**Kick-off: collaborative arm for heavy parts**

Small machine shops and packers want an arm that lifts full boxes and heavy workpieces, yet works beside people without a fence. We will build a six-axis collaborative robot arm for them, 100 a year.

**Targets**
- Payload 16 kg at the tool flange, at 950 mm reach, held for as long as the job needs, over two shifts.
- Tool speed of at least 1.75 m/s at full reach; repeatability ±0.1 mm.
- Every axis turns at least 300° each way, except the elbow, which folds at least 150° each way from straight.
- Mass of the arm 40 kg at most, so that two fitters can place it.
- IP54, with no cable along the outside.
- ISO 10218-1, with stop functions to PL d, category 3. The arm keeps its pose when power fails, and a gripper keeps its supply through an emergency stop. A trapped person can be freed with the drives dead. Operators teach points by leading the arm by hand.

**What it must fit**
- A level pedestal plate, 240 mm square: four M8 bolts on a 170 mm circle, and two 8 mm dowels on 176 mm, midway between bolts.
- Tools to ISO 9409-1-50-4-M6. Grippers have an eight-pin M8 plug and draw up to 1 A at 24 V.
- Our existing cabinet: 48 V DC, at most 1,300 W, in separately switched circuits, through one 5 m cable with an M23 plug.

**Cost**
Parts and labour €11,000 an arm. One-off tooling €40,000 for the whole arm.

**Shop and suppliers**
We turn, mill, assemble and test in house. Regional firms offer sheet work, welding, forging, all common kinds of casting, moulding, extrusion, printing, heat treatment, coating and electronics.

# The design

**What 16 kg at full stretch asks of each axis**

The payload pulls with 157 N. I lay the arm out with 467 mm from shoulder to elbow, 345 mm to the first wrist axis, and wrist steps of 140 mm. Straight, that gives 952 mm. The worst lever is longer, because the last two steps can both lean outward: 467 + 345 + 140√2 = 1,010 mm.

- Shoulder: 157 × 1.01 = 159 N m, plus about 23 kg of arm centred near 0.45 m, 102 N m. Total 261 N m.
- Elbow: 157 × 0.543 = 85 N m, plus about 32 N m of its own weight. Total 117 N m.
- Wrist: 157 × 0.198 = 31 N m, plus about 4 N m. Total 35 N m.

The link masses are estimates. The load may be held for hours, so lasting torque must cover these figures; peak torque is for acceleration.

**An offset wrist, so that one joint design serves six times**

A wrist whose three axes meet in a point is easier to control. But its drives must nest, or sit in the forearm behind belts and bevel gears, and each is then a special. I offset the axes instead. Every joint becomes a closed unit: a barrel with a branch at a right angle, whose end is a socket for the neighbouring piece.

One size for all six would be cheapest to stock. A large shoulder link weighs about 8.4 kg and a small wrist link 2.4 kg. Three large wrists would add 18 kg near 0.84 m, or 148 N m, and the shoulder would need about 410 N m. Six sizes would double the housing patterns and drive boards. Three sizes it is: Ø150 for base and shoulder, Ø120 for the elbow, Ø90 for the wrists.

The upper arm lies 177.5 mm beside the base axis and the forearm comes back 157.5 mm, so the two pass each other when folding.

**Turning motor speed into torque without backlash**

A planetary reducer with 3 arcminutes of play would let the tool move 0.8 mm at 952 mm. Strain wave gears avoid that. I take cup sets of size 32 at 120:1, size 25 at 100:1 and size 20 at 100:1, with frameless 48 V motors of 3.4, 1.9 and 0.75 N m. With 70% gear efficiency and seal drag taken off:

| Joint | Needed | Lasting | Peak |
|---|---|---|---|
| Large | 261 N m | 279 N m | 459 N m |
| Medium | 117 N m | 129 N m | 204 N m |
| Small | 35 N m | 50 N m | 90 N m |

The large motor's 2,400 rpm gives 120°/s, or 2.0 m/s at 952 mm. The other two sizes reach 180°/s.

The large flexspline is held by eight M8 screws on Ø40. At 459 N m each carries 2.9 kN by friction, which takes 19 kN of preload at a coefficient of 0.15; a grade 12.9 screw gives about 27 kN.

One crossed roller bearing carries each output. The base's takes the shoulder's torque as tilt: 2 × 459 / 0.099 m = 9.3 kN, against a rating of 42.1 kN. The weight above adds less than 0.5 kN.

**Holding the pose, and knowing it**

A spring-applied brake sits on each rotor. The large one's 5 N m becomes 600 N m through the gear; the others give 300 and 110 N m. All exceed the gravity load.

A thin output shaft runs back through the hollow motor and carries a second encoder ring beside the motor's, so one board reads both. Its 19 bits resolve 0.011 mm at 952 mm.

**A hundred arms do not pay for dies**

The housings are 200 large, 100 medium and 300 small a year. Milled from solid, a large one starts as a block of about 168 × 150 × 159 mm, or 10.8 kg. Die casting needs a tool for each shape and would use up the tooling money. Sand casting in A356 needs only patterns and core boxes: three sets for housings, one each for upper tube and forearm root. The seats of gear housing, stator and end shield are then bored on the lathe.

The round caps are printed in PA12, which needs no moulds. They sit on foam cord that takes up the scatter of a print. Gear housings, flanges and shafts are turned: 7075 for gear housing, bearing retainer and flange, 42CrMo4 for hub and rotor shaft, C45 for the output shaft.

**Links that plug together**

Base, joints, tubes, forearm root and tool body meet at ten places, and at each a spigot enters a socket by 15 or 17 mm. A key pin clocks it, radial countersunk screws hold it, and a silicone band covers their heads.

The upper tube is cast, Ø102 with a 5 mm wall. At 459 N m its waist sees 459,000 / 35,200 mm³ = 13 MPa. The forearm is turned from 6061 tube, Ø80 with a bore of 66.675 mm. Its elbow end has the wrist's diameter but the elbow's moment, so it gets 16 M4 screws instead of the wrist's eight. The most loaded one then carries 2 × 204 / (16 × 0.04) = 640 N.

The base is turned from 6061 hollow bar, with a Ø200 rim round the pedestal's bolts. The tool body is turned too, and has three flats for two buttons and the M8 socket.

**Cables that twist a full turn**

The harness passes through each joint's hollow shaft, inside a smooth PA12 liner. A clip grips it on the housing's side and a grommet on the output's; it twists between them. How many turns it lasts is to be tested. The large liner's bore is 17.9 mm for an 8 mm lead.

Motor, brake and logic supplies run separately from board to board. One stop channel opens the motor supply, the other the brake supply. Logic stays live, and the gripper with it. A second processor on each drive board has its own read head and can stop the joint alone.

**Keeping water out and grease in**

Each output flange runs in a lip seal, and each spigot carries an O-ring. Two more lip seals on the shafts keep gear grease away from motor, brake and encoders.

**Building and opening it**

Gear and rotor are built as one unit and slid into the housing from the output end. Shield, brake, encoder rings and board follow from the cap side, and each joint is tested on the bench. The arm then grows from the base up. Each lead is threaded bare and gets its plug afterwards. The first joint's lead is plugged from below, before the base cover goes on. In service, four screws free a cap and give access to the board, with the encoders and brake below it.

**Check against the brief**

- 16 kg at 950 mm: reach met, at 952 mm; torque not yet shown. The shoulder passes by only 7%, on estimated masses and gear efficiency. Both must be measured before release, and the large motor and gear strengthened if they fall short. The motors' heat over two shifts is to be tested. The shoulder has 18 N m in hand and the elbow 12 N m, so a load centred more than about 90 mm past the flange must be lighter at full stretch.
- Speed: met, 2.0 m/s against 1.75 m/s; lifting at full stretch takes 261 × 2.09 / 0.7 = 780 W at the motor shaft. Base and shoulder together at full lasting torque and speed would need about 1,710 W at the motor shafts (2 × 3.4 N m × 251 rad/s); the controller holds the six drives to 1,300 W. Brakes, logic and light draw about 75 W more, so the cabinet's limit of 1,300 W is missed by those 75 W. The drives' share must come down to 1,225 W, cable losses included; that isn't in the model yet.
- Repeatability: to be tested.
- Turning range: five joints turn 360° each way, but the target is missed in poses where the pedestal, the floor or the arm's own links stand in the way; the controller guards these. I ask the buyer: will 300° do as the joint's own range, less what those obstacles block?
- Elbow fold: the joint turns 165°, but the target is missed in some wrist poses, where the wrist meets the shoulder sooner. Over the last 4° it can also meet the upper tube. There are no hard stops; the controller guards both. Here too I ask the buyer: is 150° enough with the wrist turned clear of the shoulder?
- Mass: met, 36 kg estimated against 40 kg.
- IP54: to be tested. No outside cable: met, every lead runs inside.
- ISO 10218-1 and PL d, category 3: two-channel hardware is provided; firmware and proof are still to be done and tested. Work without a fence isn't shown: the speeds that keep contact within ISO/TS 15066 must be worked out and measured.
- Pose held without power: met by the brakes, with at least 2.3 times the gravity load.
- Gripper supply through a stop: met, behind a 1.5 A fuse for the 1 A asked.
- Freeing a person: missed. The brake lifts with the processors dead, but the link must be supported and a cap unscrewed first, which is slow. Before release, each joint must get a brake release that is within reach from outside and can't let the link fall; each is one more place to keep water out. Where each one sits, how it is sealed and what keeps the link from falling must still be worked out, and freeing then tested. The model still lacks these releases.
- Hand guiding: a button is provided; the feel is to be tested.
- Pedestal and tool flange: met, with four 9 mm holes on 170 mm, two 8 mm dowel holes on 176 mm, and four M6 threads on 50 mm. Cabinet plug: M23 as asked, but I need its pin layout from the buyer; the arm's socket has four power and five signal pins. The foot measures 200.5 mm over the M23 thread. That socket's screw heads clear the thread by only 0.25 mm.
- Cost: not costed; quotes must be set against €11,000 an arm and €40,000 of tooling before release. Shared joints, sand castings, printed caps and bought gears and motors serve it.

Replacing a lead means parting links and crimping new plugs. I accept that for an arm with nothing outside.

design.py (build123d, millimetres) builds the pieces and their assembly, and ends with product, the parts list, where each made piece names the folder of its shop programs. Part 1 of 3:

FILE: design.py
"""Six-axis collaborative arm, 16 kg at 950 mm: six joint modules in three sizes, two tubes, a base and a tool end."""

import math
from collections import defaultdict, namedtuple
from copy import copy
from functools import cache

from build123d import *


Ring = namedtuple("Ring", "d length count circle start")  # screws on a bolt circle: thread, length, how many, circle, angle of the first
Bearing = namedtuple("Bearing", "name bore outer width grams")
Seal = namedtuple("Seal", "shaft outer width")
Port = namedtuple("Port", "name width height socket plug pins latch tails upright", defaults=[0, 0, False])  # a board socket with its keyed plug; its thumb latch stands so high on it, and its bent pins take so much of its length
Pins = namedtuple("Pins", "rows poles pitch amps hole")  # of a socket, in straight rows
Core = namedtuple("Core", "colour d x y")  # a wire, and its place in the section of its lead

# ---------------------------------------------------------------- the arm and its pose
UPPER_ARM = 467
FOREARM = 345
UPPER_ANGLE = 41.5  # above level
ELBOW_ANGLE = 105  # from straight
WRIST_1_ANGLE = 35.5  # axis 5 against the forearm
WRIST_2_ANGLE = 32  # the tool below level
WRIST_3_ANGLE = 22  # the pin hole from the top
PAYLOAD = 16

# ---------------------------------------------------------------- common to all joints
GAP = 0.5  # between two links at a band
PLAY, CASTING_PLAY = 0.01, 0.02  # off the pilots that centre gear, rotor and encoders, between turned pieces and in the housing: H7/js6, and the screws draw a tight one home
SPIGOT_PLAY, SLIP = 0.04, 0.03  # off a link's spigot, H7/g6; on the hole that slides over a dowel or onto the end shield's ring, H7/h6
LOOSE_PLAY, NECK_PLAY = 0.1, 0.2  # off what only carries a seal or a brake; off the gear housing's neck
BOND, BEARING_BOND = 0.05, 0.02  # bond lines, on the diameter
TIGHT, PIN_TIGHT = 0.01, 0.02  # bearing seats and dowel holes, on the diameter; a floating bearing ring has TIGHT of play
SPRING_PIN_WALL, SPRING_PIN_SLOT = 0.2, 0.12  # ISO 8752, as shares of the diameter; the slot as it is when fitted
NIP = 0.15  # each ring of the roller bearing stands so far out of its seat, and is still clamped when it is 0.1 narrower
BAND_STRETCH = 1.8  # a band is made so much smaller than its lip
LINER_WALL, LINER_PLAY, LINER_BARB, LINER_NOSE = 0.9, 0.3, 0.35, 2  # keeps the harness off the output shaft
LINER_SLITS, LINER_LUG = (0.8, 12), (4, 1.5, 3)  # width and length; width, thickness and the length of its peg
GROMMET_RIM, GROMMET_BARB, GROMMET_FLANGE, GROMMET_GROOVE = 1.5, 0.5, 2, 2  # in the liner's mouth; rim and barb stand so far over its edge
SEAL_SHEET, SEAL_FITTED = 0.6, 0.5  # flat gaskets and sealing washers
LEAD_IN = 0.5
SOCKET_PAST_BAND = 3
TIP, TIP_STEP, TIP_GAP, TIP_LEAD = 6, 1, 0.3, (0.8, 30)  # a spigot's tip is stepped down, so that its O-ring passes the screw holes untouched; width and angle of its lead-in
SUNK = 0.3  # the radial screws' heads below their lip
KEY_PIN, KEY_LENGTH, KEY_PROUD, KEY_AT, KEY_SLOT = 3, 8, 3, 3, 3.1  # clocks a spigot in its socket
CORD, GROOVE_WIDTH, GROOVE_DEPTH, GROOVE_AT = 1.5, 2, 1.15, 1.5  # O-rings
FACE_CORD, REBATE_WIDTH, REBATE_DEPTH = 1, 1.3, 0.8  # the O-ring under the bearing retainer
CAP_WALL, CAP_RIM, CAP_RIM_HEIGHT, CAP_GAP, CAP_FLOOR = 2.5, 5, 3.5, 0.3, 4
CAP_CORD, CAP_SEAL_INSET, CAP_SEAL_SQUEEZE, CAP_GROOVE = (1.8, 2.4), 2.1, 0.8, 2  # foam, to take up the scatter of a printed cap
SEAM_RISE = 2  # the cap's seam above the mitre of the two cylinders
MOTOR_WALL = 4.5  # between the gear and the branch
BRANCH_FLOOR = 20  # metal round the retainer's screws
CORE_ROUND = 2.5  # inside corners of the castings
SHOULDER = 5.5  # of a socket
POCKET_FLOOR, POCKET_CONE = 5, 8  # of the output flange; it widens so much for the harness
PILOT = 2.5  # length of the pilots of circular spline and end shield
PLATE_RIM, PLATE_LIP = 2.5, 1.5  # bearing plate
NOSE = 4  # of the output shaft, in the hub
HUB_ROOT, HUB_RECESS = 0.5, 0.5  # radius under the hub's collar; room round the flexspline's boss
CAM_SPIGOT, CAM_GRIP = 2, 7  # wave generator
STEADY_SET_BACK = 4  # the output shaft's bearing lies far back, where that shaft yields
SEAL_GAP = 0.5  # before and behind the two seals that keep the gear's grease from motor, brake and encoders
AIR_GAP = 0.6
SPRING_HEIGHT = 1  # wave spring as fitted
BRAKE_HEIGHT, BRAKE_HUB, DISC_FLOAT = 14, (0.5, 5.5), 0.5  # the flats from and to; the disc slides on them so far each way
SHAFT_END = 8  # the rotor shaft's end above the end shield
SHIELD_RING = (1.2, 2)  # wall and height: it centres the brake inside and the board carrier outside
CARRIER_FLANGE, CARRIER_GAP, CARRIER_DECK, RIB_HEIGHT, RIB_WIDTH = 3, 0.5, 2.5, 3, 7  # the board carrier, a cup over the brake
CARRIER_PIN, BOARD_PIN, BOARD_PIN_PROUD = (2.5, 12), (2, 6), 2.5  # they clock the carrier on the housing and the board on the carrier
CARRIER_PIN_SLOT = 3  # its length in end shield and carrier; it points at the axis, so that the pilots centre them and the pin only clocks
BOARD_PIN_DEPTH = BOARD_PIN[1] - BOARD_PIN_PROUD + 0.5
BOARD_PIN_HOLE, BOARD_PIN_SLOT = 2.05, 3  # a drilled hole, +0.05/0, on one pin; on the other a slot of that width, which points at the hole
BRIDGE_PITCH, PAD_ANGLE, PAD_THICKNESS = 18, 54, 3.5  # degrees from one half bridge to the next, and the gap pad that lies under all three
BOSS_ROOM = 0.6  # in a drive board's rim, round the cap's bosses
BOARD = 1.6
HEAD_SIZE, HEAD_HEIGHT, HEAD_GAP, HEAD_INSET, HEADS_APART = 4, 1.8, 0.8, 2.5, 60  # encoder read heads; the monitor has its own, so many degrees further round
TRACK_HEIGHT, TRACK_WEB, TRACK_GAP, TRACK_FLAT = 2.5, 1.5, 0.7, 0.4  # encoder rings: the motor ring's web, the room between the two, and the flat that clocks the output's
NUT_PITCH, NUT_HEIGHT, NUT_WALL, SPANNER = 0.5, 2, 2, 1.5  # the nut that clamps the output's ring, DIN 13, and its slots
LATCH_AT, LATCH_LENGTH, LATCH_WIDTH, LATCH_HEIGHT, LATCH_PLAY = 1.2, 1.2, 2, 0.4, 0.05  # the barb on each plug
THUMB_WIDTH, THUMB_REACH = 3.5, 3  # the latch's lever on the larger plugs, and how far it lies over the socket
BRAKE_SLOT = 7
CONTROL_BESIDE, CONTROL_SET_BACK = 14.5, 6  # the large trunk's second plug, against its first
TRUNK_D, WRIST_TRUNK_D, TOOL_LEAD_D, LOOP_RISE = 8, 7, 5.5, 8.5  # the harness over its braided sleeve, and how far its service loop climbs
CLIP_WIDTH, CLIP_TAB = 5, 1  # the P-clip between the service loop and its plug
SENSOR_WIRE, WIRE_GAP = 1, 0.2

PITCH = {2: 0.4, 2.5: 0.45, 3: 0.5, 4: 0.7, 5: 0.8, 6: 1, 8: 1.25}
CLEARANCE = {2: 2.4, 2.5: 2.9, 3: 3.4, 4: 4.5, 5: 5.5, 6: 6.6, 8: 9}
HEAD = {2: 3.8, 2.5: 4.5, 3: 5.5, 4: 7, 5: 8.5, 6: 10, 8: 13}  # ISO 4762; the head is d high
COUNTERBORE = {2.5: 5, 3: 6, 4: 7.5}
HEX_KEY = {2: 1.5, 2.5: 2, 3: 2.5, 4: 3, 5: 4, 6: 5, 8: 6}
SUNK_HEAD = 2.24  # ISO 10642, times d

B6802, B6803, B6805 = Bearing("6802", 15, 24, 5, 7), Bearing("6803", 17, 26, 5, 8), Bearing("6805", 25, 37, 7, 22)
B6707, B6807, B6808, B6810 = Bearing("6707", 35, 44, 5, 15), Bearing("6807", 35, 47, 7, 29), Bearing("6808", 40, 52, 7, 33), Bearing("6810", 50, 65, 7, 52)
# Latched crimp connectors: the 5.7 pitch family (Mega-Fit, to 4 mm2) and the 3.0 pitch family (Micro-Fit+, to 1.5 mm2)
LARGE_BUS, LARGE_PHASES = Port("Large bus", 14, 10, 17, 13, Pins(1, 2, 5.7, 30, 1.8), 4, 3.5), Port("Large phase", 20, 10, 17, 13, Pins(1, 3, 5.7, 30, 1.8), 4, 3.5)
CONTROL, WRIST_BUS = Port("Control", 12.7, 7.4, 12.5, 7.5, Pins(2, 3, 3, 13, 1), 3.6, 2.5), Port("Wrist bus", 15.7, 7.4, 12.5, 7.5, Pins(2, 4, 3, 13, 1), 3.6, 2.5)
SMALL_PHASES, SMALL_BUS = Port("Small phase", 18.7, 4.5, 10, 7, Pins(1, 5, 3, 13, 1), 3), Port("Small bus", 14, 5, 7, 3.5, Pins(1, 5, 2.5, 8, 1.2), upright=True)
SIGNAL, BUTTON = Port("Signal", 6, 4, 5, 3, Pins(1, 2, 2, 2, 0.9)), Port("Button", 6, 4, 5, 3, Pins(1, 2, 2, 2, 0.9), upright=True)
TOOL_IO = Port("Tool line", 7.5, 4.5, 5, 3, Pins(2, 4, 1.5, 2, 0.7), upright=True)

MODULES = dict(  # large (axes 1 and 2), medium (axis 3), small (axes 4 to 6)
    name=("Large", "Medium", "Small"),
    # housing, cap and band
    radius=(75, 60, 45),
    height=(84, 90, 81.5),  # from the output face to the branch's axis
    branch=(79, 63, 46),  # from the joint's axis to the branch's band
    band=(14, 12, 12),
    band_wall=(2, 1.5, 1.5),
    blend=(5, 4, 3),
    seam_bend=(40, 35, 26),
    cap_screws=(Ring(3, 8, 4, 124, 0), Ring(3, 8, 4, 96, 0), Ring(2.5, 8, 4, 67, 0)),  # their wells keep 1.5 from the seal's groove; the wrist's stand just clear of the brake
    cap_boss=(8.5, 8.5, 7.5),
    opening=(134, 108, 80),  # under the cap
    socket=(135, 108, 80),
    radial_screws=(Ring(5, 16, 16, 0, 11.25), Ring(4, 12, 16, 0, 11.25), Ring(4, 10, 8, 0, 22.5)),
    recess=(140, 110, 85),  # centres the gear housing
    gear_room=(112, 87, 70.6),
    through=(97, 77.5, 58),  # centres the end shield
    # output side
    retainer=(6, 6, 5),
    retainer_screws=(Ring(4, 30, 18, 130, 10), Ring(4, 25, 12, 100, 15), Ring(3, 20, 8, 77, 22.5)),
    roller=(Bearing("42.1 kN", 80, 120, 16, 700), Bearing("24.3 kN", 60, 90, 13, 300), Bearing("10.6 kN", 40, 65, 10, 150)),
    roller_pitch=(99, 74.2, 52),
    roller_d=(6.1, 4.9, 3.8),
    web=(4, 4, 3),  # of the gear housing, behind the bearing
    seal=(Seal(90, 102, 4), Seal(68, 78, 4), Seal(47, 55, 3)),  # on the output flange's journal
    flange_pilot=(3, 3, 2),
    flange_screws=(Ring(6, 25, 12, 66, 15), Ring(5, 25, 8, 48, 22.5), Ring(4, 20, 8, 32, 22.5)),
    dowel=((4, 12), (4, 12), (3, 8)),
    hub_collar=((88, 5), (66, 4.5), (46, 3)),  # takes the flange screws' preload through the bearing
    hub_floor=(3, 3, 2),  # the flexspline's seat above the bearing
    # strain wave gear, cup type, high-torque series
    gear=(32, 25, 20),
    ratio=(120, 100, 100),
    gear_torque=((281, 459), (140, 204), (64, 107)),  # N m: largest average, repeated peak
    gear_grams=((420, 100, 300), (175, 55, 145), (95, 35, 80)),  # circular spline, flexspline, wave generator
    spline=((110, 14), (85, 10), (70, 7.5)),
    spline_screws=(Ring(5, 25, 16, 100, 0), Ring(4, 20, 16, 75, 0), Ring(3, 16, 16, 62, 0)),
    spline_pilot=(90, 68, 54),
    teeth_d=(81.3, 63.5, 50.8),
    cup=(24, 22, 21),  # from the cup's boss to the circular spline
    boss=((52, 4), (40, 3.5), (32, 3)),
    boss_bore=(26, 20, 16),
    boss_screws=(Ring(8, 20, 8, 40, 0), Ring(6, 16, 8, 30, 0), Ring(5, 12, 8, 24, 0)),
    boss_pins=(Ring(5, 12, 2, 45, 22.5), Ring(4, 10, 2, 34, 22.5), None),  # spring pins, which back up the screws in a collision; the wrist has screws alone
    cam=(12, 9, 7),  # width of the wave generator
    cam_screws=(Ring(3, 12, 6, 43.5, 0), Ring(3, 12, 4, 34, 0), Ring(2.5, 12, 4, 30, 0)),
    # shafts and their bearings
    collar=(3, 2.5, 2),  # of the output shaft
    cable_bore=(20, 14, 12),
    shaft_bore=(26, 22, 16),
    front=(B6810, B6808, B6707),
    rear=(B6807, B6807, B6805),
    steady=(B6805, B6803, B6802),
    rotor_seal=(Seal(55, 68, 4), Seal(45, 55, 4), Seal(38, 46, 3)),  # in the bearing plate, behind the front bearing
    bore_seal=(Seal(25, 38, 5), Seal(17, 28, 5), Seal(15, 25, 5)),  # in the rotor shaft, before the output shaft's bearing
    seal_drag=(0.08, 0.06, 0.04),  # N m, of both
    plate_hub=(7, 7, 8.5),  # its height under the windings; a large or medium seal stands on inside them
    # frameless motor, 48 V
    stator=((100, 20), (80, 20), (60, 14)),  # diameter and stack
    coils=((95, 5), (75.5, 5), (56.4, 4)),  # diameter and overhang
    stator_bore=(75, 59, 43),
    rotor_bore=(62, 48, 33),
    slots=((24, 28), (18, 20), (18, 20)),  # slots and poles
    motor=((3.4, 2400), (1.9, 3000), (0.75, 3000)),  # N m and rpm
    torque_constant=(0.14, 0.11, 0.11),  # N m an ampere; at full speed the windings give back 35 V, and 41 V at the crest
    amps=(40, 27, 12),  # the drive's limit
    motor_grams=((385, 270, 185), (265, 165, 120), (115, 70, 55)),  # stack, windings, rotor
    lead_at=(44, 36.5, 27),  # where the phases leave the windings
    # rear side
    shield=(5, 5, 4),
    shield_screws=(Ring(4, 16, 4, 110, 45), Ring(3, 16, 4, 88, 45), Ring(3, 16, 4, 66, 45)),  # 5.5 or more from the housing's wall, so that the tap's chuck passes
    carrier_pin=((54, 38), (43, 38), (33, 36)),  # radius and angle
    carrier_wall=(3, 3, 2),  # the heads of those screws stand beside it
    rear_set=("Large", "Large", "Small"),  # the elbow shares its motor encoder's ring with the large joints
    brake=((82, 5, 400), (70, 3, 255), (54, 1.1, 150)),  # diameter, N m, grams
    brake_watts=(16, 12, 8),  # while it lifts on 48 V; it is held on 24 V with a quarter of that
    brake_screws=(Ring(3, 16, 3, 74, 115), Ring(3, 16, 3, 62, 115), Ring(2.5, 16, 3, 47, 115)),
    tracks=((38, 50), (38, 50), (28, 39)),  # the two encoder rings
    # drive board and harness; angles count from the branch
    board=((100, 22), (86, 17), (66, 15)),  # diameter and hole
    board_screws=(Ring(3, 6, 3, 67, 0), Ring(3, 6, 3, 67, 0), Ring(2.5, 6, 3, 52, 0)),
    ribs=((165, 278, 416), (165, 278, 416), (60, 167, 289)),  # where those screws stand, between the sockets
    bridge_angle=(113, 113, 249),  # the middle one of the three half bridges
    head_angle=(200, 200, 20),  # far from the phase currents
    phases=(LARGE_PHASES, LARGE_PHASES, SMALL_PHASES),
    motor_port=((44, 22.5), (42, 22.5), (26.5, 197.5)),  # the plug's back: radius and angle
    sensor_port=((2, 13.7), (-2.5, 13.7), None),  # the thermistor's plug, against the motor's; a wrist has both in one
    brake_port=((44, 255), (38, 255), (28, 150)),
    lead_notches=([(7.5, 4)], [(7.5, 4)], [(7.5, 4), (10.5, 8)]),  # in the board's rim, for the brake's lead and the wrist motor's: so far behind the plug, and radius
    branch_bus=(LARGE_BUS, LARGE_BUS, WRIST_BUS),
    branch_port=((44, -12.5), (41, -12.5), (28, -11.5)),
    branch_drop=(71, 58, 41.5),  # so far out the harness goes down to the branch's axis
    shaft_bus=(LARGE_BUS, WRIST_BUS, WRIST_BUS),
    trunk=(TRUNK_D, WRIST_TRUNK_D, WRIST_TRUNK_D),  # down the shaft
    trunk_bend=(12, 12, 10),
    clip=((19, 12), (19, 8), (12.5, 5)),  # so far along the trunk from the axis, and so far behind its plug
    grommet_hole=(12, 10, 10),
    phase_wire=(3.4, 2.7, 1.9),  # 4, 2.5 and 1 mm2 in thin-walled FEP, for 24, 17 and 7 A lasting
    speed=(120, 180, 180),  # degrees a second
)
GEAR_EFFICIENCY = 0.7


class Module:
    """One joint size. Heights count from the housing's output face toward the cap; the branch points to +x."""

    def __init__(s, column):
        vars(s).update({size: values[column] for size, values in MODULES.items()})
        s.lip = s.radius - s.band_wall
        s.depth = s.band + SOCKET_PAST_BAND
        s.lip_end = s.branch + s.band
        s.spigot = s.socket - SPIGOT_PLAY
        s.tip_bore = s.socket - 2 * TIP_STEP
        s.tip = s.tip_bore - LOOSE_PLAY
        s.radial_reach = s.radial_screws.length + SUNK - (s.lip - s.socket / 2)
        s.roller_top = s.retainer + s.roller.width
        s.seat = s.roller_top + s.web
        s.hub_face = s.retainer + s.flange_pilot
        s.hub_top, s.hub_rim = s.roller_top + s.hub_floor, s.roller_top + s.hub_collar[1]
        s.collar_z = s.hub_top + s.boss[1]
        s.spline_z = s.hub_top + s.cup
        s.plate_z = s.spline_z + s.spline[1]
        s.rotor_seal_z = s.plate_z + s.front.width + SEAL_GAP
        s.plate_top = s.rotor_seal_z + s.rotor_seal.width
        s.stack_z = s.plate_z + max(s.plate_hub, PLATE_RIM + s.spline_screws.d) + 1 + s.coils[1]
        s.stack_top = s.stack_z + s.stator[1]
        s.coil_top = s.stack_top + s.coils[1]
        s.steady_z = s.stack_top - STEADY_SET_BACK - s.steady.width
        s.bore_seal_top = s.steady_z - 2 * SEAL_GAP
        s.rear_z = s.stack_top + 1.5
        s.deck = s.coil_top + 1 + PILOT
        s.brake_z = s.deck + s.shield
        s.carrier_top = s.brake_z + BRAKE_HEIGHT + CARRIER_GAP + CARRIER_DECK
        s.board_z = s.carrier_top + RIB_HEIGHT
        s.track_top = s.board_z - HEAD_HEIGHT - HEAD_GAP
        s.seam = max(s.deck, s.height + SEAM_RISE)
        s.brake_seat, s.brake_flats = s.rear.bore - 1, s.rear.bore - 3
        s.track_screws = Ring(2, 5, 3, s.brake_seat - 4, 90)
        s.track_pilot, s.track_foot, s.nut_z = s.steady.bore - 1, s.brake_z + SHAFT_END + TRACK_WEB + s.track_screws.d + TRACK_GAP, s.track_top - NUT_HEIGHT
        s.dowel_at = s.flange_screws.circle / 2 + 1
        s.shield_ring = s.brake[0] + 2 * SHIELD_RING[0]
        s.shield_reach = s.shield_screws.length - s.shield - CARRIER_FLANGE
        s.carrier, s.carrier_hole = s.brake[0] + 2 * (CARRIER_GAP + s.carrier_wall), s.tracks[1] + 2
        s.carrier_rim, s.carrier_flats = s.shield_screws.circle + 2 * s.shield_screws.d + 2, s.cap_screws.circle - s.cap_boss - 1
        s.pad = (s.carrier_hole + 1, min(s.carrier, s.carrier_flats) - 1)
        s.notches = [(r + behind, angle, radius) for (r, angle), (behind, radius) in zip((s.brake_port, s.motor_port), s.lead_notches)]
        s.clip_r = s.trunk / 2 + CLIP_TAB
        s.clip_reach = s.clip_r + HEAD[s.board_screws.d] / 2 + 0.2
        s.lead_slot = 3 * (s.phase_wire + WIRE_GAP) + 2 * SENSOR_WIRE + 1
        s.rated = min(s.gear_torque[0], round((s.motor[0] - s.seal_drag) * s.ratio * GEAR_EFFICIENCY))
        s.peak = min(s.gear_torque[1], round((s.amps * s.torque_constant - s.seal_drag) * s.ratio * GEAR_EFFICIENCY))


LARGE, MEDIUM, SMALL = SIZES = [Module(column) for column in range(3)]
FOREARM_FOOT = copy(SMALL)  # the forearm's root has the wrist's socket but the elbow's moment, so it takes the elbow's number of screws
FOREARM_FOOT.radial_screws = MEDIUM.radial_screws._replace(length=SMALL.radial_screws.length)

# ---------------------------------------------------------------- base
BASE_RADIUS, BASE_RIM, BASE_NECK, BASE_ROUND = 100, 23, 57, 20
LIGHT_Z, LIGHT_HEIGHT = 64.5, 3
BASE_TOP = LIGHT_Z + LIGHT_HEIGHT + LARGE.band
BASE_BOLTS = Ring(8, 0, 4, 170, 45)  # the bolts are the user's
BOLT_HOLE, POCKET_Z, POCKET_RADIUS, POCKET_FLARE = 9, 14, 8.2, 24
BASE_DOWELS = Ring(8, 10, 2, 176, 0)  # from below
BASE_ROOM, BASE_THROAT, LEDGE_Z = 140, 116, 46
LEDGE_CIRCLE = 124  # of the threads under the ledge: 6 or more from the wall, so that the tap's chuck passes
COVER, COVER_PLAY, COVER_SHEET, COVER_Z, COVER_PROUD = 160, 0.6, 1.9, 3, 0.4
COVER_SCREWS = Ring(3, 8, 4, 150, 22.5)
STRIP_GROOVE, STRIP_WIDTH, STRIP_THICKNESS, STRIP_GAP = 142, 2.7, 1.6, 4  # the LED strip behind the light ring; its ends meet at the back
LIGHT_HOLE, LIGHT_HOLE_ANGLE, LIGHT_HOLE_DEPTH = 2.5, 93, 23  # for its lead; potted with silicone
EARTH_SCREW, EARTH_LUG = Ring(4, 8, 1, LEDGE_CIRCLE, 0), (8, 0.8, 13, 4)  # under the ledge; the lug's eye, sheet, reach and barrel
INLET_Z, INLET_FACE, INLET_WIDTH, INLET_FLOOR, INLET_CORNER, INLET_BORE = 24, 82, 40, 8, 6, 20  # M23 socket at the back
INLET_FLANGE, INLET_DEPTH = (26, 3), 16
INLET_THREAD = 23  # M23 x 1, for the plug's nut
INLET_SCREWS = Ring(2.5, 8, 4, 28, 45)  # their heads pass that thread
BRACKET_SHEET, BRACKET_X, BRACKET_Y, BRACKET_Z, BRACKET_ROUND = 1.52, (-67, -19), (-12, 17), 21, 2  # bent, under the ledge: holds the sockets for the first joint's lead
BRACKET_SCREWS, BRACKET_ANGLES = Ring(3, 8, 2, LEDGE_CIRCLE, 0), (174, 186)
PANEL_X, PANEL_Z, PANEL_SOCKET, PANEL_PROUD, PANEL_PLAY = (-31, -51), 31, 24, 5, 0.2  # those sockets: places, length, and how far their mouths stand out
PANEL_STOP, PANEL_BARB = 1.5, 0.5  # their ears before and behind the sheet

# ---------------------------------------------------------------- tubes and forearm root
UPPER_TUBE, UPPER_WALL, UPPER_MOUTH = 102, 5, 114
UPPER_FLARES = ((106, 131), (376, 384.5))  # along the arm, from the shoulder's axis
FORE_TUBE, FORE_BORE = 80, 66.675
FORE_COLLAR, FORE_TAPER = 8, 5
ROOT_BARREL, ROOT_BRANCH, ROOT_WALL, ROOT_BLEND = 55, 75, 6, 6

# ---------------------------------------------------------------- tool end; its face is ISO 9409-1-50-4-M6
TOOL_LENGTH = 58
TOOL_BOSS, TOOL_BOSS_HEIGHT, TOOL_BOSS_ROOT, TOOL_RECESS, TOOL_RECESS_DEPTH = 63, 6.5, 0.4, 31.5, 6.2
TOOL_SCREWS = Ring(6, 11, 4, 50, 45)
TOOL_PIN, TOOL_PIN_DEPTH = 6, 6
TOOL_ROOM, TOOL_FLOOR = 68, 18
FLAT_AT, FLAT_Z, FLAT_LENGTH, FLAT_ANGLES = 42, -27, 19, (0, 60, -60)
FITTING, FITTING_PITCH, FITTING_HEAD, FITTING_DEPTH = 10, 0.75, 12, 13  # buttons and M8 socket
TOOL_BOARD, STANDOFF, STUD, STANDOFF_THREAD = 54, 5, 6, 4
FITTING_BEND, TOOL_BEND, TOOL_LOOP = 4.5, 8, 11  # of the fittings' leads; of the tool's lead and its service loop
TOOL_POSTS = Ring(2.5, 5, 3, 42, 30)
TOOL_BOARD_SCREWS = TOOL_POSTS._replace(start=-TOOL_POSTS.start)  # the same, seen from inside

UP, DOWN = (Align.CENTER, Align.CENTER, Align.MIN), (Align.CENTER, Align.CENTER, Align.MAX)


# ================================================================ features that many pieces share
def section(*corners):
    """Half section about z through corners (r, z); a third number chamfers that corner, or rounds it if negative."""
    with BuildSketch(Plane.XZ) as half:
        with BuildLine():
            Polyline(*[corner[:2] for corner in corners], close=True)
        make_face()
        for r, z, size in (corner for corner in corners if len(corner) == 3):
            vertex = half.vertices().sort_by_distance((r, z, 0))[0]
            chamfer(vertex, size) if size > 0 else fillet(vertex, -size)
    return half.sketch


def annulus(inner, outer, z0, z1, edge=0):
    """Half section of a plain ring between two diameters."""
    corners = [(inner / 2, z0), (outer / 2, z0), (outer / 2, z1), (inner / 2, z1)]
    return section(*[(*corner, edge) if edge else corner for corner in corners])


def revolved(half):
    with BuildPart() as solid:
        revolve(half, Axis.Z)
    return solid.part


def around(ring, z=0, flip=False, angles=None):
    """Places on a bolt circle at height z, evenly spaced or at these angles; a screw there points down, or up if flipped."""
    return [Rot(0, 0, angle) * Pos(ring.circle / 2, 0, z) * Rot(180 * flip, 0, 0) for angle in angles or [ring.start + 360 * k / ring.count for k in range(ring.count)]]


def radial(angle, r, z):
    """A place on a cylinder, with its z pointing outward."""
    return Rot(0, 0, angle) * Pos(r, 0, z) * Rot(0, 90, 0)


def radial_places(s, r):
    """The radial screws of a socket. A socket's origin is the end of its lip, and its z points out of it."""
    ring = s.radial_screws
    return [radial(ring.start + 360 * k / ring.count, r, -s.band / 2) for k in range(ring.count)]


def key_place(r):
    return radial(0, r, -KEY_AT)


def bore(d, depth):
    Cylinder(d / 2, depth, align=DOWN, mode=Mode.SUBTRACT)


def thread_depth(d, reach):
    """Full thread for a screw that reaches so far in, and the depth of its core hole."""
    depth = math.ceil(reach + 1.5 * PITCH[d])
    return depth, depth + 2 * PITCH[d]


def tapped(d, reach):
    depth, drilled = thread_depth(d, reach)
    bore(d, depth)
    bore(d - PITCH[d], drilled)


def countersunk(d, depth, sunk=0):
    mouth = SUNK_HEAD * d / 2 + sunk
    add(revolved(section((0, 0.5), (mouth + 0.5, 0.5), (CLEARANCE[d] / 2, CLEARANCE[d] / 2 - mouth), (CLEARANCE[d] / 2, -depth), (0, -depth))), mode=Mode.SUBTRACT)


def socket_holes(s, at):
    """Countersunk holes and the key's slot, through the lip of a socket."""
    wall = s.lip - s.socket / 2 + 1
    with Locations(*[at * place for place in radial_places(s, s.lip)]):
        countersunk(s.radial_screws.d, wall, SUNK)
    with Locations(at * key_place(s.lip + 1) * Pos(-KEY_AT, 0, 0)):
        Box(2 * (KEY_AT + KEY_PIN), KEY_SLOT, wall + 1, align=DOWN, mode=Mode.SUBTRACT)


def socket_corners(s, lip_z, way):
    """A socket from its floor to its lip, which ends at lip_z; the floor lies along way. The O-ring's bore begins past the screw holes."""
    ledge, (width, angle) = lip_z + way * (s.depth - TIP + TIP_GAP), TIP_LEAD
    return [(s.tip_bore / 2, lip_z + way * s.depth), (s.tip_bore / 2, ledge + way * width / math.tan(math.radians(angle))), (s.tip_bore / 2 + width, ledge),
            (s.socket / 2, ledge), (s.socket / 2, lip_z + way * LEAD_IN), (s.socket / 2 + LEAD_IN, lip_z)]


def socket_bore(s):
    return section((0, -s.depth), *socket_corners(s, 0, -1), (0, 0))


def grooved(r, tip, way):
    """Corners of a round's end with its O-ring groove, from the tip on; the tip points along way."""
    near, far = tip - way * GROOVE_AT, tip - way * (GROOVE_AT + GROOVE_WIDTH)
    return [(r, tip, LEAD_IN), (r, near), (r - GROOVE_DEPTH, near), (r - GROOVE_DEPTH, far), (r, far)]


def spigot(s, lip_z, way):
    """A spigot in the socket whose lip ends at lip_z."""
    ledge = lip_z + way * (s.depth - TIP)
    return [*grooved(s.tip / 2, lip_z + way * s.depth, way), (s.tip / 2, ledge), (s.spigot / 2, ledge, 0.3)]


def key_depth(wall):
    """The key pin's hole goes through a wall that is too thin for a blind one."""
    return wall + 0.5 if wall and wall < KEY_LENGTH else KEY_LENGTH - KEY_PROUD + 1


def spigot_holes(s, at, wall=None):
    """Threads for the radial screws, through a wall or blind, and the key pin's hole; at is the socket that the spigot goes into."""
    with Locations(*[at * place for place in radial_places(s, s.socket / 2)]):
        bore(s.radial_screws.d, wall + 1) if wall else tapped(s.radial_screws.d, s.radial_reach)
    with Locations(at * key_place(s.socket / 2)):
        bore(KEY_PIN - PIN_TIGHT, key_depth(wall))


# ================================================================ housings and caps
def branch_socket(s):
    return Plane((s.lip_end, 0, s.height), x_dir=(0, 0, 1), z_dir=(1, 0, 0)).location


def side_prism(*corners):
    """All that lies within an outline (x, z), seen along y."""
    with BuildPart() as prism:
        extrude(section(*corners), amount=200, both=True)
    return prism.part


@cache
def elbow_skin(s):
    """Two equal cylinders mitred at a right angle, with a sphere at the outer corner and a blend at the inner one."""
    h, far = s.height, 300
    with BuildPart() as barrel:
        with Locations((0, 0, h)):
            Cylinder(s.radius, far, rotation=(0, 0, 180))
        add(side_prism((0, h), (-far, h), (-far, h - far), (far, h - far)), mode=Mode.INTERSECT)
    with BuildPart() as branch:
        with Locations((0, 0, h)):
            Cylinder(s.radius, far, rotation=(0, 90, 0))
        add(side_prism((0, h), (far, h - far), (far, far), (0, far)), mode=Mode.INTERSECT)
    with BuildPart() as skin:
        with Locations((0, 0, h)):
            Sphere(s.radius, rotation=(90, 0, 0))
        add(side_prism((0, h), (0, far), (-far, far), (-far, h)), mode=Mode.INTERSECT)
        add([barrel.part, branch.part])
        fillet(skin.edges().filter_by(GeomType.ELLIPSE), s.blend)
    return skin.part


def seam_corner(s):
    """Where the level part of the cap's seam meets the part that rises at 45 degrees."""
    return s.seam - s.height - SEAM_RISE


def above_seam(s, lift=0):
    x, z = seam_corner(s) - lift * math.tan(math.pi / 8), s.seam + lift
    return side_prism((-150, z), (x, z, lift - s.seam_bend), (x + 150, z + 150), (-150, z + 150))


def branch_room(s, end):
    """The cable's way from under the cap to the branch, round the motor's wall."""
    with BuildPart() as room:
        with BuildSketch(Plane.YZ.offset(0.4 * s.radius)):
            with Locations(Pos(0, s.height) * Rot(0, 0, 90)):
                Circle(s.socket / 2 - SHOULDER)
            Rectangle(2 * s.radius, 2 * (s.seat + BRANCH_FLOOR), mode=Mode.SUBTRACT)
        extrude(amount=end - 0.4 * s.radius)
        Cylinder(s.gear_room / 2 + MOTOR_WALL, s.deck + 4, rotation=(0, 0, 180), align=UP, mode=Mode.SUBTRACT)
        fillet(room.edges().filter_by(lambda edge: edge.bounding_box().min.X < end - 1 and edge.bounding_box().min.Z < s.deck), CORE_ROUND)
    return room.part


def retainer_reach(s):
    return s.retainer_screws.length + s.retainer_screws.d + 0.2 - s.seat


def housing_bore(s):
    """Corners of the recess, the gear's room, the stator's seat and the end shield's pilot."""
    stator = (s.stator[0] + BOND) / 2
    return [(s.recess / 2 + LEAD_IN, 0), (s.recess / 2, LEAD_IN), (s.recess / 2, s.seat), (s.gear_room / 2 + LEAD_IN, s.seat), (s.gear_room / 2, s.seat + LEAD_IN),
            (s.gear_room / 2, s.stack_z), (stator, s.stack_z), (stator, s.stack_top), (s.through / 2, s.stack_top)]


def carrier_pin_place(s, z):
    r, angle = s.carrier_pin
    return Rot(0, 0, angle) * Pos(r, 0, z)


def carrier_pin_depth(s):
    return CARRIER_PIN[1] - s.shield - CARRIER_FLANGE


@cache
def make_housing(s):
    with BuildPart() as housing:
        add(elbow_skin(s))
        split(bisect_by=Plane.XY, keep=Keep.TOP)
        split(bisect_by=Plane.YZ.offset(s.branch), keep=Keep.BOTTOM)
        with Locations(branch_socket(s)):
            Cylinder(s.lip, s.band, align=DOWN)
        add(above_seam(s), mode=Mode.SUBTRACT)
        revolve(section((0, 0), *housing_bore(s), (s.through / 2, s.deck - LEAD_IN), (s.through / 2 + LEAD_IN, s.deck), (s.opening / 2, s.deck), (s.opening / 2, 200), (0, 200)),
                Axis.Z, mode=Mode.SUBTRACT)
        add(branch_room(s, s.lip_end), mode=Mode.SUBTRACT)
        revolve(branch_socket(s) * socket_bore(s), Axis((0, 0, s.height), (1, 0, 0)), mode=Mode.SUBTRACT)
        socket_holes(s, branch_socket(s))
        with Locations(*around(s.retainer_screws, s.seat, flip=True)):
            tapped(s.retainer_screws.d, retainer_reach(s))
        with Locations(*around(s.shield_screws, s.deck)):
            tapped(s.shield_screws.d, s.shield_reach)
        with Locations(carrier_pin_place(s, s.deck)):
            bore(CARRIER_PIN[0] - PIN_TIGHT, carrier_pin_depth(s) + 1)
    return housing.part


def capsule(s, inset):
    """The outer corner of a housing, so far under its skin."""
    r = s.radius - inset
    with BuildPart() as body:
        with BuildSketch(Plane.XY.offset(s.height)):
            with BuildLine():
                RadiusArc((0, -r), (-r, 0), r)
                Polyline((-r, 0), (s.branch, 0), (s.branch, -r), (0, -r))
            make_face()
        revolve(axis=Axis((0, 0, s.height), (1, 0, 0)))
    return body.part


def seam_cord(s, width, past=0):
    """A cord that follows the cap's seam, from the housing's rim to the floor of its groove, and so far past both."""
    with BuildPart() as cord:
        add(capsule(s, CAP_SEAL_INSET - width / 2))
        add(capsule(s, CAP_SEAL_INSET + width / 2), mode=Mode.SUBTRACT)
        add(above_seam(s, -past), mode=Mode.INTERSECT)
        add(above_seam(s, CAP_CORD[1] - CAP_SEAL_SQUEEZE + past), mode=Mode.SUBTRACT)
    return cord.part


@cache
def make_cap(s):
    screws = s.cap_screws
    with BuildPart() as room:
        add(capsule(s, CAP_WALL))
        add(above_seam(s, CAP_RIM_HEIGHT), mode=Mode.INTERSECT)
        add(capsule(s, CAP_RIM))
        Cylinder(s.opening / 2 - 0.4, s.brake_z + 0.5, align=UP)  # clears the end shield
        with Locations(*around(screws, s.brake_z)):
            Cylinder(s.cap_boss / 2, s.radius, align=UP, mode=Mode.SUBTRACT)
    with BuildPart() as cap:
        add(capsule(s, 0))
        add(above_seam(s, CAP_GAP), mode=Mode.INTERSECT)
        with Locations(*around(screws, s.brake_z)):
            Cylinder(s.cap_boss / 2, s.radius, align=UP)
        add(capsule(s, 0), mode=Mode.INTERSECT)
        add(room.part, mode=Mode.SUBTRACT)
        add(seam_cord(s, CAP_GROOVE), mode=Mode.SUBTRACT)
        with Locations(*around(screws, s.brake_z + CAP_FLOOR)):
            Cylinder(COUNTERBORE[screws.d] / 2, s.radius, align=UP, mode=Mode.SUBTRACT)
            bore(CLEARANCE[screws.d], CAP_FLOOR)
    return cap.part


@cache
def make_cap_seal(s):
    return seam_cord(s, CAP_CORD[0], CAP_SEAL_SQUEEZE / 2)


def band_bore(s):
    return 2 * s.lip - BAND_STRETCH


@cache
def make_band(s):
    with BuildPart() as band:
        revolve(annulus(band_bore(s), 2 * s.radius, -s.band, 0), Axis.Z)
    return band.part


# ================================================================ the turned pieces of a joint
def gear_housing_section(s):
    """Its two O-rings lie inside the retainer's screws, so that neither those nor the recess let water by."""
    flange, neck, pilot, seat = (s.recess - CASTING_PLAY) / 2, (s.gear_room - NECK_PLAY) / 2, s.spline_pilot / 2, (s.roller.outer - TIGHT) / 2
    relief, face, rebate = (s.roller_pitch + s.roller_d) / 2 + 0.5, s.retainer + NIP, s.retainer + REBATE_DEPTH
    return section((seat, rebate, 0.3), (seat + REBATE_WIDTH, rebate), (seat + REBATE_WIDTH, face), (flange, face, LEAD_IN), (flange, s.seat, LEAD_IN), (neck, s.seat), *grooved(neck, s.spline_z, 1)[::-1],
                   (pilot, s.spline_z, LEAD_IN), (pilot, s.roller_top + 0.8), (relief, s.roller_top + 0.8), (relief, s.roller_top), (seat, s.roller_top))


def spline_reach(s):
    return s.spline_screws.length - PLATE_RIM - s.spline[1]


@cache
def make_gear_housing(s):
    with BuildPart() as housing:
        revolve(gear_housing_section(s), Axis.Z)
        with Locations(*around(s.retainer_screws, s.seat)):
            bore(CLEARANCE[s.retainer_screws.d], s.seat)
        with Locations(*around(s.spline_screws, s.spline_z)):
            tapped(s.spline_screws.d, spline_reach(s))
    return housing.part


def retainer_section(s):
    outer, seal, lip = (s.recess - LOOSE_PLAY) / 2, s.seal.outer / 2, s.seal.shaft / 2 + 1.5
    floor = s.retainer - s.seal.width - 1
    return section((lip, 0), (outer, 0, 0.3), (outer, s.retainer, LEAD_IN), (seal, s.retainer, 0.8), (seal, floor), (lip, floor))


@cache
def make_bearing_retainer(s):
    screws = s.retainer_screws
    with BuildPart() as retainer:
        revolve(retainer_section(s), Axis.Z)
        with Locations(*around(screws, 0, flip=True)):
            bore(CLEARANCE[screws.d], s.retainer)
            bore(COUNTERBORE[screws.d], screws.d + 0.2)
    return retainer.part


def hub_section(s, stock=0):
    """With stock on the seat that is ground. The collar stands up round the flexspline's boss."""
    seat, collar, hole, recess = (s.roller.bore + TIGHT) / 2 + stock, s.hub_collar[0] / 2, s.boss_bore / 2, s.boss[0] / 2 + HUB_RECESS
    return section((hole, s.hub_face, LEAD_IN), (seat, s.hub_face, LEAD_IN + stock), (seat, s.roller_top, stock - HUB_ROOT), (collar, s.roller_top), (collar, s.hub_rim, LEAD_IN),
                   (recess, s.hub_rim, 0.3), (recess, s.hub_top, -0.3), (hole, s.hub_top, LEAD_IN))


@cache
def make_output_hub(s):
    """Of quenched and tempered bar, 42CrMo4+QT, which yields at 650 MPa or more."""
    with BuildPart() as hub:
        revolve(hub_section(s), Axis.Z)
        for screws in (s.boss_screws, s.flange_screws):
            with Locations(*around(screws, s.hub_rim)):
                bore(screws.d, s.hub_rim)
        with Locations((s.dowel_at, 0, s.hub_rim)):
            bore(s.dowel[0] - PIN_TIGHT, s.hub_rim)
        if s.boss_pins:
            with Locations(*around(s.boss_pins, s.hub_rim)):
                bore(s.boss_pins.d, s.hub_rim)
    return hub.part


def flange_section(s):
    tip, hole, pilot = -GAP - s.depth, s.boss_bore / 2, (s.roller.bore - PLAY) / 2
    pocket = (s.flange_screws.circle + HEAD[s.flange_screws.d]) / 2 + 1
    return section((pocket + POCKET_CONE, tip), *spigot(s, -GAP, -1), (s.spigot / 2, -GAP, 0.3), (s.seal.shaft / 2, -GAP), (s.seal.shaft / 2, s.retainer, LEAD_IN), (pilot, s.retainer),
                   (pilot, s.hub_face - NIP, LEAD_IN), (hole, s.hub_face - NIP, LEAD_IN), (hole, -POCKET_FLOOR, -1.5), (pocket, -POCKET_FLOOR))


@cache
def make_output_flange(s):
    with BuildPart() as flange:
        revolve(flange_section(s), Axis.Z)
        with Locations(*around(s.flange_screws, s.hub_face)):
            bore(CLEARANCE[s.flange_screws.d], s.hub_face + POCKET_FLOOR)
        with Locations((s.dowel_at, 0, s.hub_face)):
            bore(s.dowel[0] + SLIP, s.hub_face + POCKET_FLOOR)
        spigot_holes(s, Pos(0, 0, -GAP))
    return flange.part


def output_shaft_section(s, stock=0):
    """With stock on the tube, where seal and bearing run, and on the encoder ring's pilot, which are ground in one holding."""
    hole, nose, tube, collar = s.cable_bore / 2, (s.boss_bore - PLAY) / 2, (s.steady.bore - TIGHT) / 2 + stock, s.boss[0] / 2
    foot, pilot = s.hub_top - NOSE, (s.track_pilot - PLAY) / 2
    ground = [(pilot + stock, s.nut_z - 2 * stock), (pilot, s.nut_z)] if stock else []
    return section((hole, foot, LEAD_IN), (nose, foot, LEAD_IN), (nose, s.collar_z), (collar, s.collar_z, 0.3), (collar, s.collar_z + s.collar, 0.3), (tube, s.collar_z + s.collar),
                   (tube, s.track_foot), (pilot + stock, s.track_foot), *ground, (pilot, s.track_top, 0.3), (hole, s.track_top))


@cache
def make_output_shaft(s):
    with BuildPart() as shaft:
        revolve(output_shaft_section(s), Axis.Z)
        with Locations(*around(s.boss_screws, s.collar_z + s.collar)):
            bore(CLEARANCE[s.boss_screws.d], s.collar)
        with Locations(((s.track_pilot - PLAY) / 2 - TRACK_FLAT, 0, s.track_foot)):  # clocks the encoder's ring
            Box(5, s.track_pilot, s.track_top - s.track_foot, align=(Align.MIN, Align.CENTER, Align.MIN), mode=Mode.SUBTRACT)
    return shaft.part


@cache
def make_cable_liner(s):
    """A closed sleeve. Its barb springs out over the shaft's end, its mouth holds the grommet, and the peg on its lug keys it to the flange's dowel hole."""
    outer, collar, foot = (s.cable_bore - LINER_PLAY) / 2, (s.boss_bore - LINER_PLAY) / 2, s.hub_top - NOSE
    hole, barb, catch = outer - LINER_WALL, s.cable_bore / 2 + LINER_BARB, s.track_top + LINER_PLAY
    mouth, room, (width, thickness, peg) = GROMMET_GROOVE - POCKET_FLOOR, max(hole, (s.grommet_hole + LINER_PLAY) / 2 + GROMMET_BARB), LINER_LUG
    with BuildPart() as liner:
        revolve(section((s.grommet_hole / 2, -POCKET_FLOOR), (collar, -POCKET_FLOOR), (collar, foot), (outer, foot), (outer, catch), (barb, catch), (barb, catch + 0.5), (outer, catch + LINER_NOSE),
                        (hole, catch + LINER_NOSE, -0.3), (hole, foot - 2), (room, mouth + GROMMET_FLANGE + 1), (room, mouth), (s.grommet_hole / 2, mouth)), Axis.Z)
        with Locations((0, 0, catch + LINER_NOSE)):
            with PolarLocations(outer, 4):  # narrower than any core
                Box(4 * LINER_WALL, *LINER_SLITS, align=DOWN, mode=Mode.SUBTRACT)
        root = (s.grommet_hole + LINER_PLAY) / 2 + GROMMET_RIM
        with Locations((root, 0, -POCKET_FLOOR)):
            Box(s.dowel_at + width / 2 - root, width, thickness, align=(Align.MIN, Align.CENTER, Align.MAX))
        with Locations((s.dowel_at, 0, -POCKET_FLOOR)):
            Cylinder((s.dowel[0] - LINER_PLAY) / 2, peg, align=UP)
    return liner.part


def rotor_shaft_section(s, stock=0):
    """With stock on the three bearing seats, the seal's journal and the pilots of wave generator and encoder ring, which are ground."""
    hole, front, rotor, rear = s.shaft_bore / 2, (s.front.bore + TIGHT) / 2 + stock, (s.rotor_bore - BOND) / 2, (s.rear.bore + TIGHT) / 2
    pilot, steady, mouth, journal = (s.brake_seat - PLAY) / 2 + stock, (s.steady.outer - TIGHT) / 2, s.bore_seal.outer / 2 - stock, s.rotor_seal.shaft / 2 + stock
    front_top, rear_top, steady_top, end = s.plate_z + s.front.width, s.rear_z + s.rear.width, s.steady_z + s.steady.width, s.brake_z + SHAFT_END
    collar = [(journal, journal_top(s)), (rotor + 2, journal_top(s)), (rotor + 2, s.stack_z)] if journal_top(s) < s.stack_z else [(journal, s.stack_z)]
    return section((mouth, s.plate_z, LEAD_IN + stock), (front, s.plate_z, LEAD_IN + stock), (front, front_top), (journal, front_top, LEAD_IN + stock), *collar,
                   (rotor, s.stack_z), (rotor, s.stack_top, LEAD_IN), (rear + 1.5, s.stack_top), (rear + 1.5, s.rear_z), (rear + stock, s.rear_z), (rear + stock, rear_top - 2 * stock),
                   (pilot, rear_top + 1 - 2 * stock), (pilot, end, 0.3 + stock), (hole, end, 0.3), (hole, steady_top + 0.5), (steady - 1.5, steady_top + 0.5), (steady - 1.5, steady_top),
                   (steady - stock, steady_top), (steady - stock, s.bore_seal_top), (mouth, s.bore_seal_top))


def journal_top(s):
    """The rotor seal's journal ends at the collar for the magnet ring; the wrist's is that collar itself."""
    return s.plate_top + SEAL_GAP if s.rotor_bore > s.rotor_seal.shaft else s.stack_z

@cache
def make_rotor_shaft(s):
    with BuildPart() as shaft:
        revolve(rotor_shaft_section(s), Axis.Z)
        with Locations((0, 0, s.brake_z + BRAKE_HUB[0])):
            with PolarLocations((s.brake_flats - BOND) / 2, 2):  # two flats drive the brake's disc and clock the encoder's ring
                Box(5, s.brake_seat, BRAKE_HEIGHT, align=(Align.MIN, Align.CENTER, Align.MIN), mode=Mode.SUBTRACT)
        with Locations(*around(s.cam_screws, s.plate_z, flip=True)):
            tapped(s.cam_screws.d, s.cam_screws.length - CAM_GRIP)
        with Locations(*around(s.track_screws, s.brake_z + SHAFT_END)):
            tapped(s.track_screws.d, s.track_screws.length - TRACK_WEB)
    return shaft.part


def plate_section(s):
    seat, pilot, outer, z = (s.front.outer + BEARING_BOND) / 2, (s.spline_pilot - PLAY) / 2, s.spline[0] / 2, s.plate_z
    hub, seal = (s.spline_screws.circle - HEAD[s.spline_screws.d]) / 2 - 0.5, s.rotor_seal.outer / 2
    boss = [(seal + 2, z + s.plate_hub), (seal + 2, s.plate_top, 0.3)] if s.plate_top > z + s.plate_hub else []
    return section((seat - 2, z - PLATE_LIP), (pilot, z - PLATE_LIP, 0.3), (pilot, z), (outer, z, 0.3), (outer, z + PLATE_RIM, 0.3), (hub, z + PLATE_RIM),
                   (hub, z + s.plate_hub, LEAD_IN), *boss, (seal, s.plate_top, LEAD_IN), (seal, s.rotor_seal_z), (seat, s.rotor_seal_z, 0.3), (seat, z), (seat - 2, z))


@cache
def make_bearing_plate(s):
    with BuildPart() as plate:
        revolve(plate_section(s), Axis.Z)
        with Locations(*around(s.spline_screws, s.plate_z + PLATE_RIM)):
            bore(CLEARANCE[s.spline_screws.d], PLATE_RIM)
    return plate.part


def shield_section(s):
    seat, pilot, outer, floor = (s.rear.outer + TIGHT) / 2, (s.through - CASTING_PLAY) / 2, s.opening / 2 - 1, s.rear_z + s.rear.width + SPRING_HEIGHT
    brake, ring, top = (s.brake[0] + LOOSE_PLAY) / 2, (s.shield_ring - SLIP) / 2, s.brake_z + SHIELD_RING[1]
    return section((seat, s.rear_z, LEAD_IN), (seat + 2.5, s.rear_z, 0.3), (seat + 2.5, s.deck - PILOT), (pilot, s.deck - PILOT, LEAD_IN), (pilot, s.deck), (outer, s.deck, 0.3), (outer, s.brake_z, 0.3),
                   (ring, s.brake_z), (ring, top, 0.3), (brake, top, 0.3), (brake, s.brake_z), (seat - 3, s.brake_z, 0.3), (seat - 3, floor), (seat, floor))


def lead_slots(s):
    """The slots for the motor's leads and for the brake's: angle, the radius at which their round end is centred, and width."""
    return (s.motor_port[1], s.lead_at + 1, s.lead_slot), (s.brake_port[1], s.brake[0] / 2 + 1, BRAKE_SLOT)


def cut_slots(s, slots):
    with BuildPart() as cut:
        with BuildSketch(Plane.XY.offset(s.deck - PILOT)):
            for angle, r, width in slots:
                with PolarLocations(r + s.radius / 2, 1, angle):
                    SlotCenterToCenter(s.radius, width)
        extrude(amount=s.board_z - s.deck + PILOT)
    return cut.part


def cut_pin_slot(s):
    with BuildPart() as cut:
        with BuildSketch(Plane(carrier_pin_place(s, s.deck))):
            SlotOverall(CARRIER_PIN_SLOT, CARRIER_PIN[0] + SLIP)
        extrude(amount=s.shield + CARRIER_FLANGE)
    return cut.part


@cache
def make_end_shield(s):
    with BuildPart() as shield:
        revolve(shield_section(s), Axis.Z)
        with Locations(*around(s.shield_screws, s.brake_z)):
            bore(CLEARANCE[s.shield_screws.d], s.shield)
        for screws in (s.brake_screws, s.cap_screws):
            with Locations(*around(screws, s.brake_z)):
                bore(screws.d, s.shield + PILOT)
        add(cut_pin_slot(s), mode=Mode.SUBTRACT)
        add(cut_slots(s, lead_slots(s)[:1]), mode=Mode.SUBTRACT)
    return shield.part


def carrier_section(s):
    pilot, room, outer, rim, hole = s.shield_ring / 2, s.brake[0] / 2 + CARRIER_GAP, s.carrier / 2, s.carrier_rim / 2, s.carrier_hole / 2
    ring, flange, roof = s.brake_z + SHIELD_RING[1] + 0.2, s.brake_z + CARRIER_FLANGE, s.carrier_top - CARRIER_DECK
    return section((pilot, s.brake_z, LEAD_IN), (rim, s.brake_z, 0.3), (rim, flange, 0.3), (outer, flange), (outer, s.board_z, 0.3), (hole, s.board_z, 0.3), (hole, roof, 0.3), (room, roof), (room, ring), (pilot, ring))


def board_screw_places(s, z=0):
    """The first screw holds the harness's clip and earths the link."""
    return around(s.board_screws, z, angles=s.ribs)


def board_pin_places(s, z=0):
    """Inside the other two screws, where the ribs are too thin for a press fit: they are set in retaining compound."""
    return [place * Pos(-(HEAD[s.board_screws.d] + BOARD_PIN[0] + 0.5) / 2, 0, 0) for place in board_screw_places(s, z)[1:]]


@cache
def make_board_carrier(s):
    """Takes the bridges' heat to the housing, and holds the read heads true to the axis."""
    with BuildPart() as carrier:
        revolve(carrier_section(s), Axis.Z)
        Box(s.carrier_flats, s.carrier_flats, s.board_z, align=UP, mode=Mode.INTERSECT)  # clears the cap's bosses
        with BuildSketch(Plane.XY.offset(s.board_z)):  # all but three ribs, under the board's screws
            Circle(s.carrier_rim / 2)
            with Locations(*board_screw_places(s)):
                Rectangle(s.board_screws.circle, RIB_WIDTH, mode=Mode.SUBTRACT)
        extrude(amount=-RIB_HEIGHT, mode=Mode.SUBTRACT)
        with Locations(*board_screw_places(s, s.board_z)):
            bore(s.board_screws.d, RIB_HEIGHT + CARRIER_DECK)
        with Locations(*board_pin_places(s, s.board_z)):
            bore(BOARD_PIN[0] + BEARING_BOND, BOARD_PIN_DEPTH)
        with Locations(*around(s.shield_screws, s.brake_z + CARRIER_FLANGE)):
            bore(CLEARANCE[s.shield_screws.d], CARRIER_FLANGE)
        add(cut_pin_slot(s), mode=Mode.SUBTRACT)
        add(cut_slots(s, lead_slots(s)), mode=Mode.SUBTRACT)
    return carrier.part


def clip_place(s):
    """On a drive board, at its first screw. The harness passes along x on the side toward the axis, from its plug to its service loop."""
    r, along = s.board_screws.circle / 2, s.clip[0]
    return Rot(0, 0, s.ribs[0] - math.degrees(math.acos(along / r))) * Pos(along, math.sqrt(r**2 - along**2), BOARD)


def bus_ports(name, port, place, side):
    """The sockets of a trunk. The large one has its thin cores in a second, on this side of the first."""
    control = {f"{name} control": (CONTROL, place * Pos(-CONTROL_SET_BACK, side * CONTROL_BESIDE, 0))} if port == LARGE_BUS else {}
    return {name: (port, place), **control}


def board_ports(s):
    """The sockets of a drive board: kind, and the place of the plug's back, from which its wires leave along x."""
    motor, brake = [Rot(0, 0, angle) * Pos(r, 0, BOARD) for r, angle in (s.motor_port, s.brake_port)]
    return {
        **bus_ports("shaft", s.shaft_bus, clip_place(s) * Pos(-CLIP_WIDTH / 2 - s.clip[1], -s.clip_reach, 0), 1),
        **bus_ports("branch", s.branch_bus, Pos(*s.branch_port, BOARD), -1),
        "motor": (s.phases, motor),
        "brake": (SIGNAL, brake),
        **({"sensor": (SIGNAL, motor * Pos(*s.sensor_port, 0))} if s.sensor_port else {}),
    }


def head_places(s):
    """The read heads under a drive board: the controller's over the output's ring and over the motor's, and the monitor's over the output's."""
    return [Rot(0, 0, s.head_angle + turn) * Pos(s.tracks[ring] / 2 - HEAD_INSET, 0, 0) for ring, turn in ((0, 0), (1, 0), (0, HEADS_APART))]


def socket_foot(port, place):
    """A socket's place on its board, from the place of its plug's back."""
    return place * Pos(0, 0, port.height / 2) * Rot(0, 90, 0) if port.upright else place


def socket_pins(port):
    """x and y of each pin, in straight rows at the pitch that the socket is sold with; a right-angle socket has them at its rear."""
    rows, poles, pitch, _, hole = port.pins
    first = -(rows - 1) / 2 * pitch if port.upright else hole - port.plug - port.socket
    return [(first + n * pitch, (k - (poles - 1) / 2) * pitch) for n in reversed(range(rows)) for k in range(poles)]


def pierced_board(outline, screws, d, ports):
    """A board with the holes for its screws and for its sockets' pins."""
    with BuildPart() as board:
        extrude(outline, amount=BOARD)
        with Locations(*[place * Pos(0, 0, BOARD) for place in screws]):
            bore(d + 0.2, BOARD)
        for port, place in ports.values():
            with Locations(*[(*tuple((socket_foot(port, place) * Pos(x, y)).position)[:2], BOARD) for x, y in socket_pins(port)]):
                bore(port.pins.hole, BOARD)
    return board.part


def drive_board_outline(s):
    with BuildSketch() as outline:
        Circle(s.board[0] / 2)
        Circle(s.board[1] / 2, mode=Mode.SUBTRACT)
        with Locations(*around(s.cap_screws)):
            Circle(s.cap_boss / 2 + BOSS_ROOM, mode=Mode.SUBTRACT)
        for r, angle, radius in s.notches:
            with PolarLocations(r, 1, angle):
                Circle(radius, mode=Mode.SUBTRACT)
    return outline.sketch


def board_slot_place(s):
    """The slot over the second pin; its x points at the first."""
    first, second = [place.position for place in board_pin_places(s)]
    return Plane(second, x_dir=first - second, z_dir=(0, 0, 1)).location


@cache
def make_drive_board(s):
    with BuildPart() as board:
        add(pierced_board(drive_board_outline(s), board_screw_places(s), s.board_screws.d, board_ports(s)))
        with BuildSketch():
            with Locations(board_pin_places(s)[0]):
                Circle(BOARD_PIN_HOLE / 2)
            with Locations(board_slot_place(s)):
                SlotOverall(BOARD_PIN_SLOT, BOARD_PIN_HOLE)
        extrude(amount=BOARD, mode=Mode.SUBTRACT)
    return board.part


# ================================================================ base, tubes, forearm root and tool end
BASE_SOCKET = Pos(0, 0, BASE_TOP)
INLET = Plane((0, INLET_FACE, INLET_Z), x_dir=(1, 0, 0), z_dir=(0, 1, 0)).location


def base_section():
    s = LARGE
    return section((COVER / 2, 0), (BASE_RADIUS, 0, 1), (BASE_RADIUS, BASE_RIM, -BASE_ROUND), (s.radius, BASE_NECK, -BASE_ROUND), (s.radius, LIGHT_Z),
                   (STRIP_GROOVE / 2, LIGHT_Z), (STRIP_GROOVE / 2, LIGHT_Z + LIGHT_HEIGHT), (s.lip, LIGHT_Z + LIGHT_HEIGHT), (s.lip, BASE_TOP), *socket_corners(s, BASE_TOP, -1)[::-1],
                   (BASE_THROAT / 2, BASE_TOP - s.depth), (BASE_THROAT / 2, LEDGE_Z), (BASE_ROOM / 2, LEDGE_Z), (BASE_ROOM / 2, COVER_Z), (COVER / 2, COVER_Z))


LIGHT_LEAD = Rot(0, 0, LIGHT_HOLE_ANGLE) * Pos(STRIP_GROOVE / 2 + 1, 0, LIGHT_Z) * Rot(0, 45, 0)  # from under the strip's end, down into the base


def bolt_pocket():
    """A notch that widens outward from the round about its bolt."""
    flare, far = math.radians(POCKET_FLARE), 30
    x, y = -POCKET_RADIUS * math.sin(flare), POCKET_RADIUS * math.cos(flare)
    with BuildSketch() as pocket:
        with BuildLine():
            ThreePointArc((x, y), (-POCKET_RADIUS, 0), (x, -y))
            Polyline((x, -y), (x + far * math.cos(flare), -y - far * math.sin(flare)), (x + far * math.cos(flare), y + far * math.sin(flare)), (x, y))
        make_face()
    return pocket.sketch


@cache
def make_base():
    with BuildPart() as base:
        revolve(base_section(), Axis.Z)
        for place in around(BASE_BOLTS, POCKET_Z):
            extrude(place * bolt_pocket(), amount=LIGHT_Z, mode=Mode.SUBTRACT)
        with Locations(*around(BASE_BOLTS, POCKET_Z)):
            bore(BOLT_HOLE, POCKET_Z)
        with Locations(*around(BASE_DOWELS, flip=True)):
            bore(BASE_DOWELS.d, BASE_DOWELS.length)
        with BuildSketch(Plane.XZ.offset(-INLET_FACE)):
            with Locations((0, INLET_FLOOR)):
                RectangleRounded(INLET_WIDTH, LIGHT_Z, INLET_CORNER, align=(Align.CENTER, Align.MIN))
        extrude(amount=-BASE_RADIUS, mode=Mode.SUBTRACT)
        with Locations(INLET):
            bore(INLET_BORE, INLET_FACE / 2)
        with Locations(*[INLET * place for place in around(INLET_SCREWS)]):
            tapped(INLET_SCREWS.d, INLET_SCREWS.length - INLET_FLANGE[1])
        with Locations(*around(COVER_SCREWS, COVER_Z, flip=True)):
            tapped(COVER_SCREWS.d, COVER_SCREWS.length - COVER_SHEET)
        with Locations(*around(EARTH_SCREW, LEDGE_Z, flip=True)):
            tapped(EARTH_SCREW.d, EARTH_SCREW.length - EARTH_LUG[1])
        with Locations(*bracket_screw_places(LEDGE_Z)):
            tapped(BRACKET_SCREWS.d, BRACKET_SCREWS.length - BRACKET_SHEET)
        with Locations(LIGHT_LEAD * Pos(0, 0, LIGHT_HOLE / 2)):
            bore(LIGHT_HOLE, LIGHT_HOLE_DEPTH)
        socket_holes(LARGE, BASE_SOCKET)
    return base.part


def bracket_screw_places(z):
    return around(BRACKET_SCREWS, z, flip=True, angles=BRACKET_ANGLES)


# The sockets in the bracket's leg, with their latches toward the base's cover: kind, and the place of the plug's back.
BASE_PORTS = {name: (port, Plane((x, BRACKET_Y[1] - BRACKET_SHEET - PANEL_PROUD - port.plug, PANEL_Z + port.height / 2), x_dir=(0, -1, 0), z_dir=(0, 0, -1)).location)
              for name, port, x in zip(("base", "base control"), (LARGE_BUS, CONTROL), PANEL_X)}
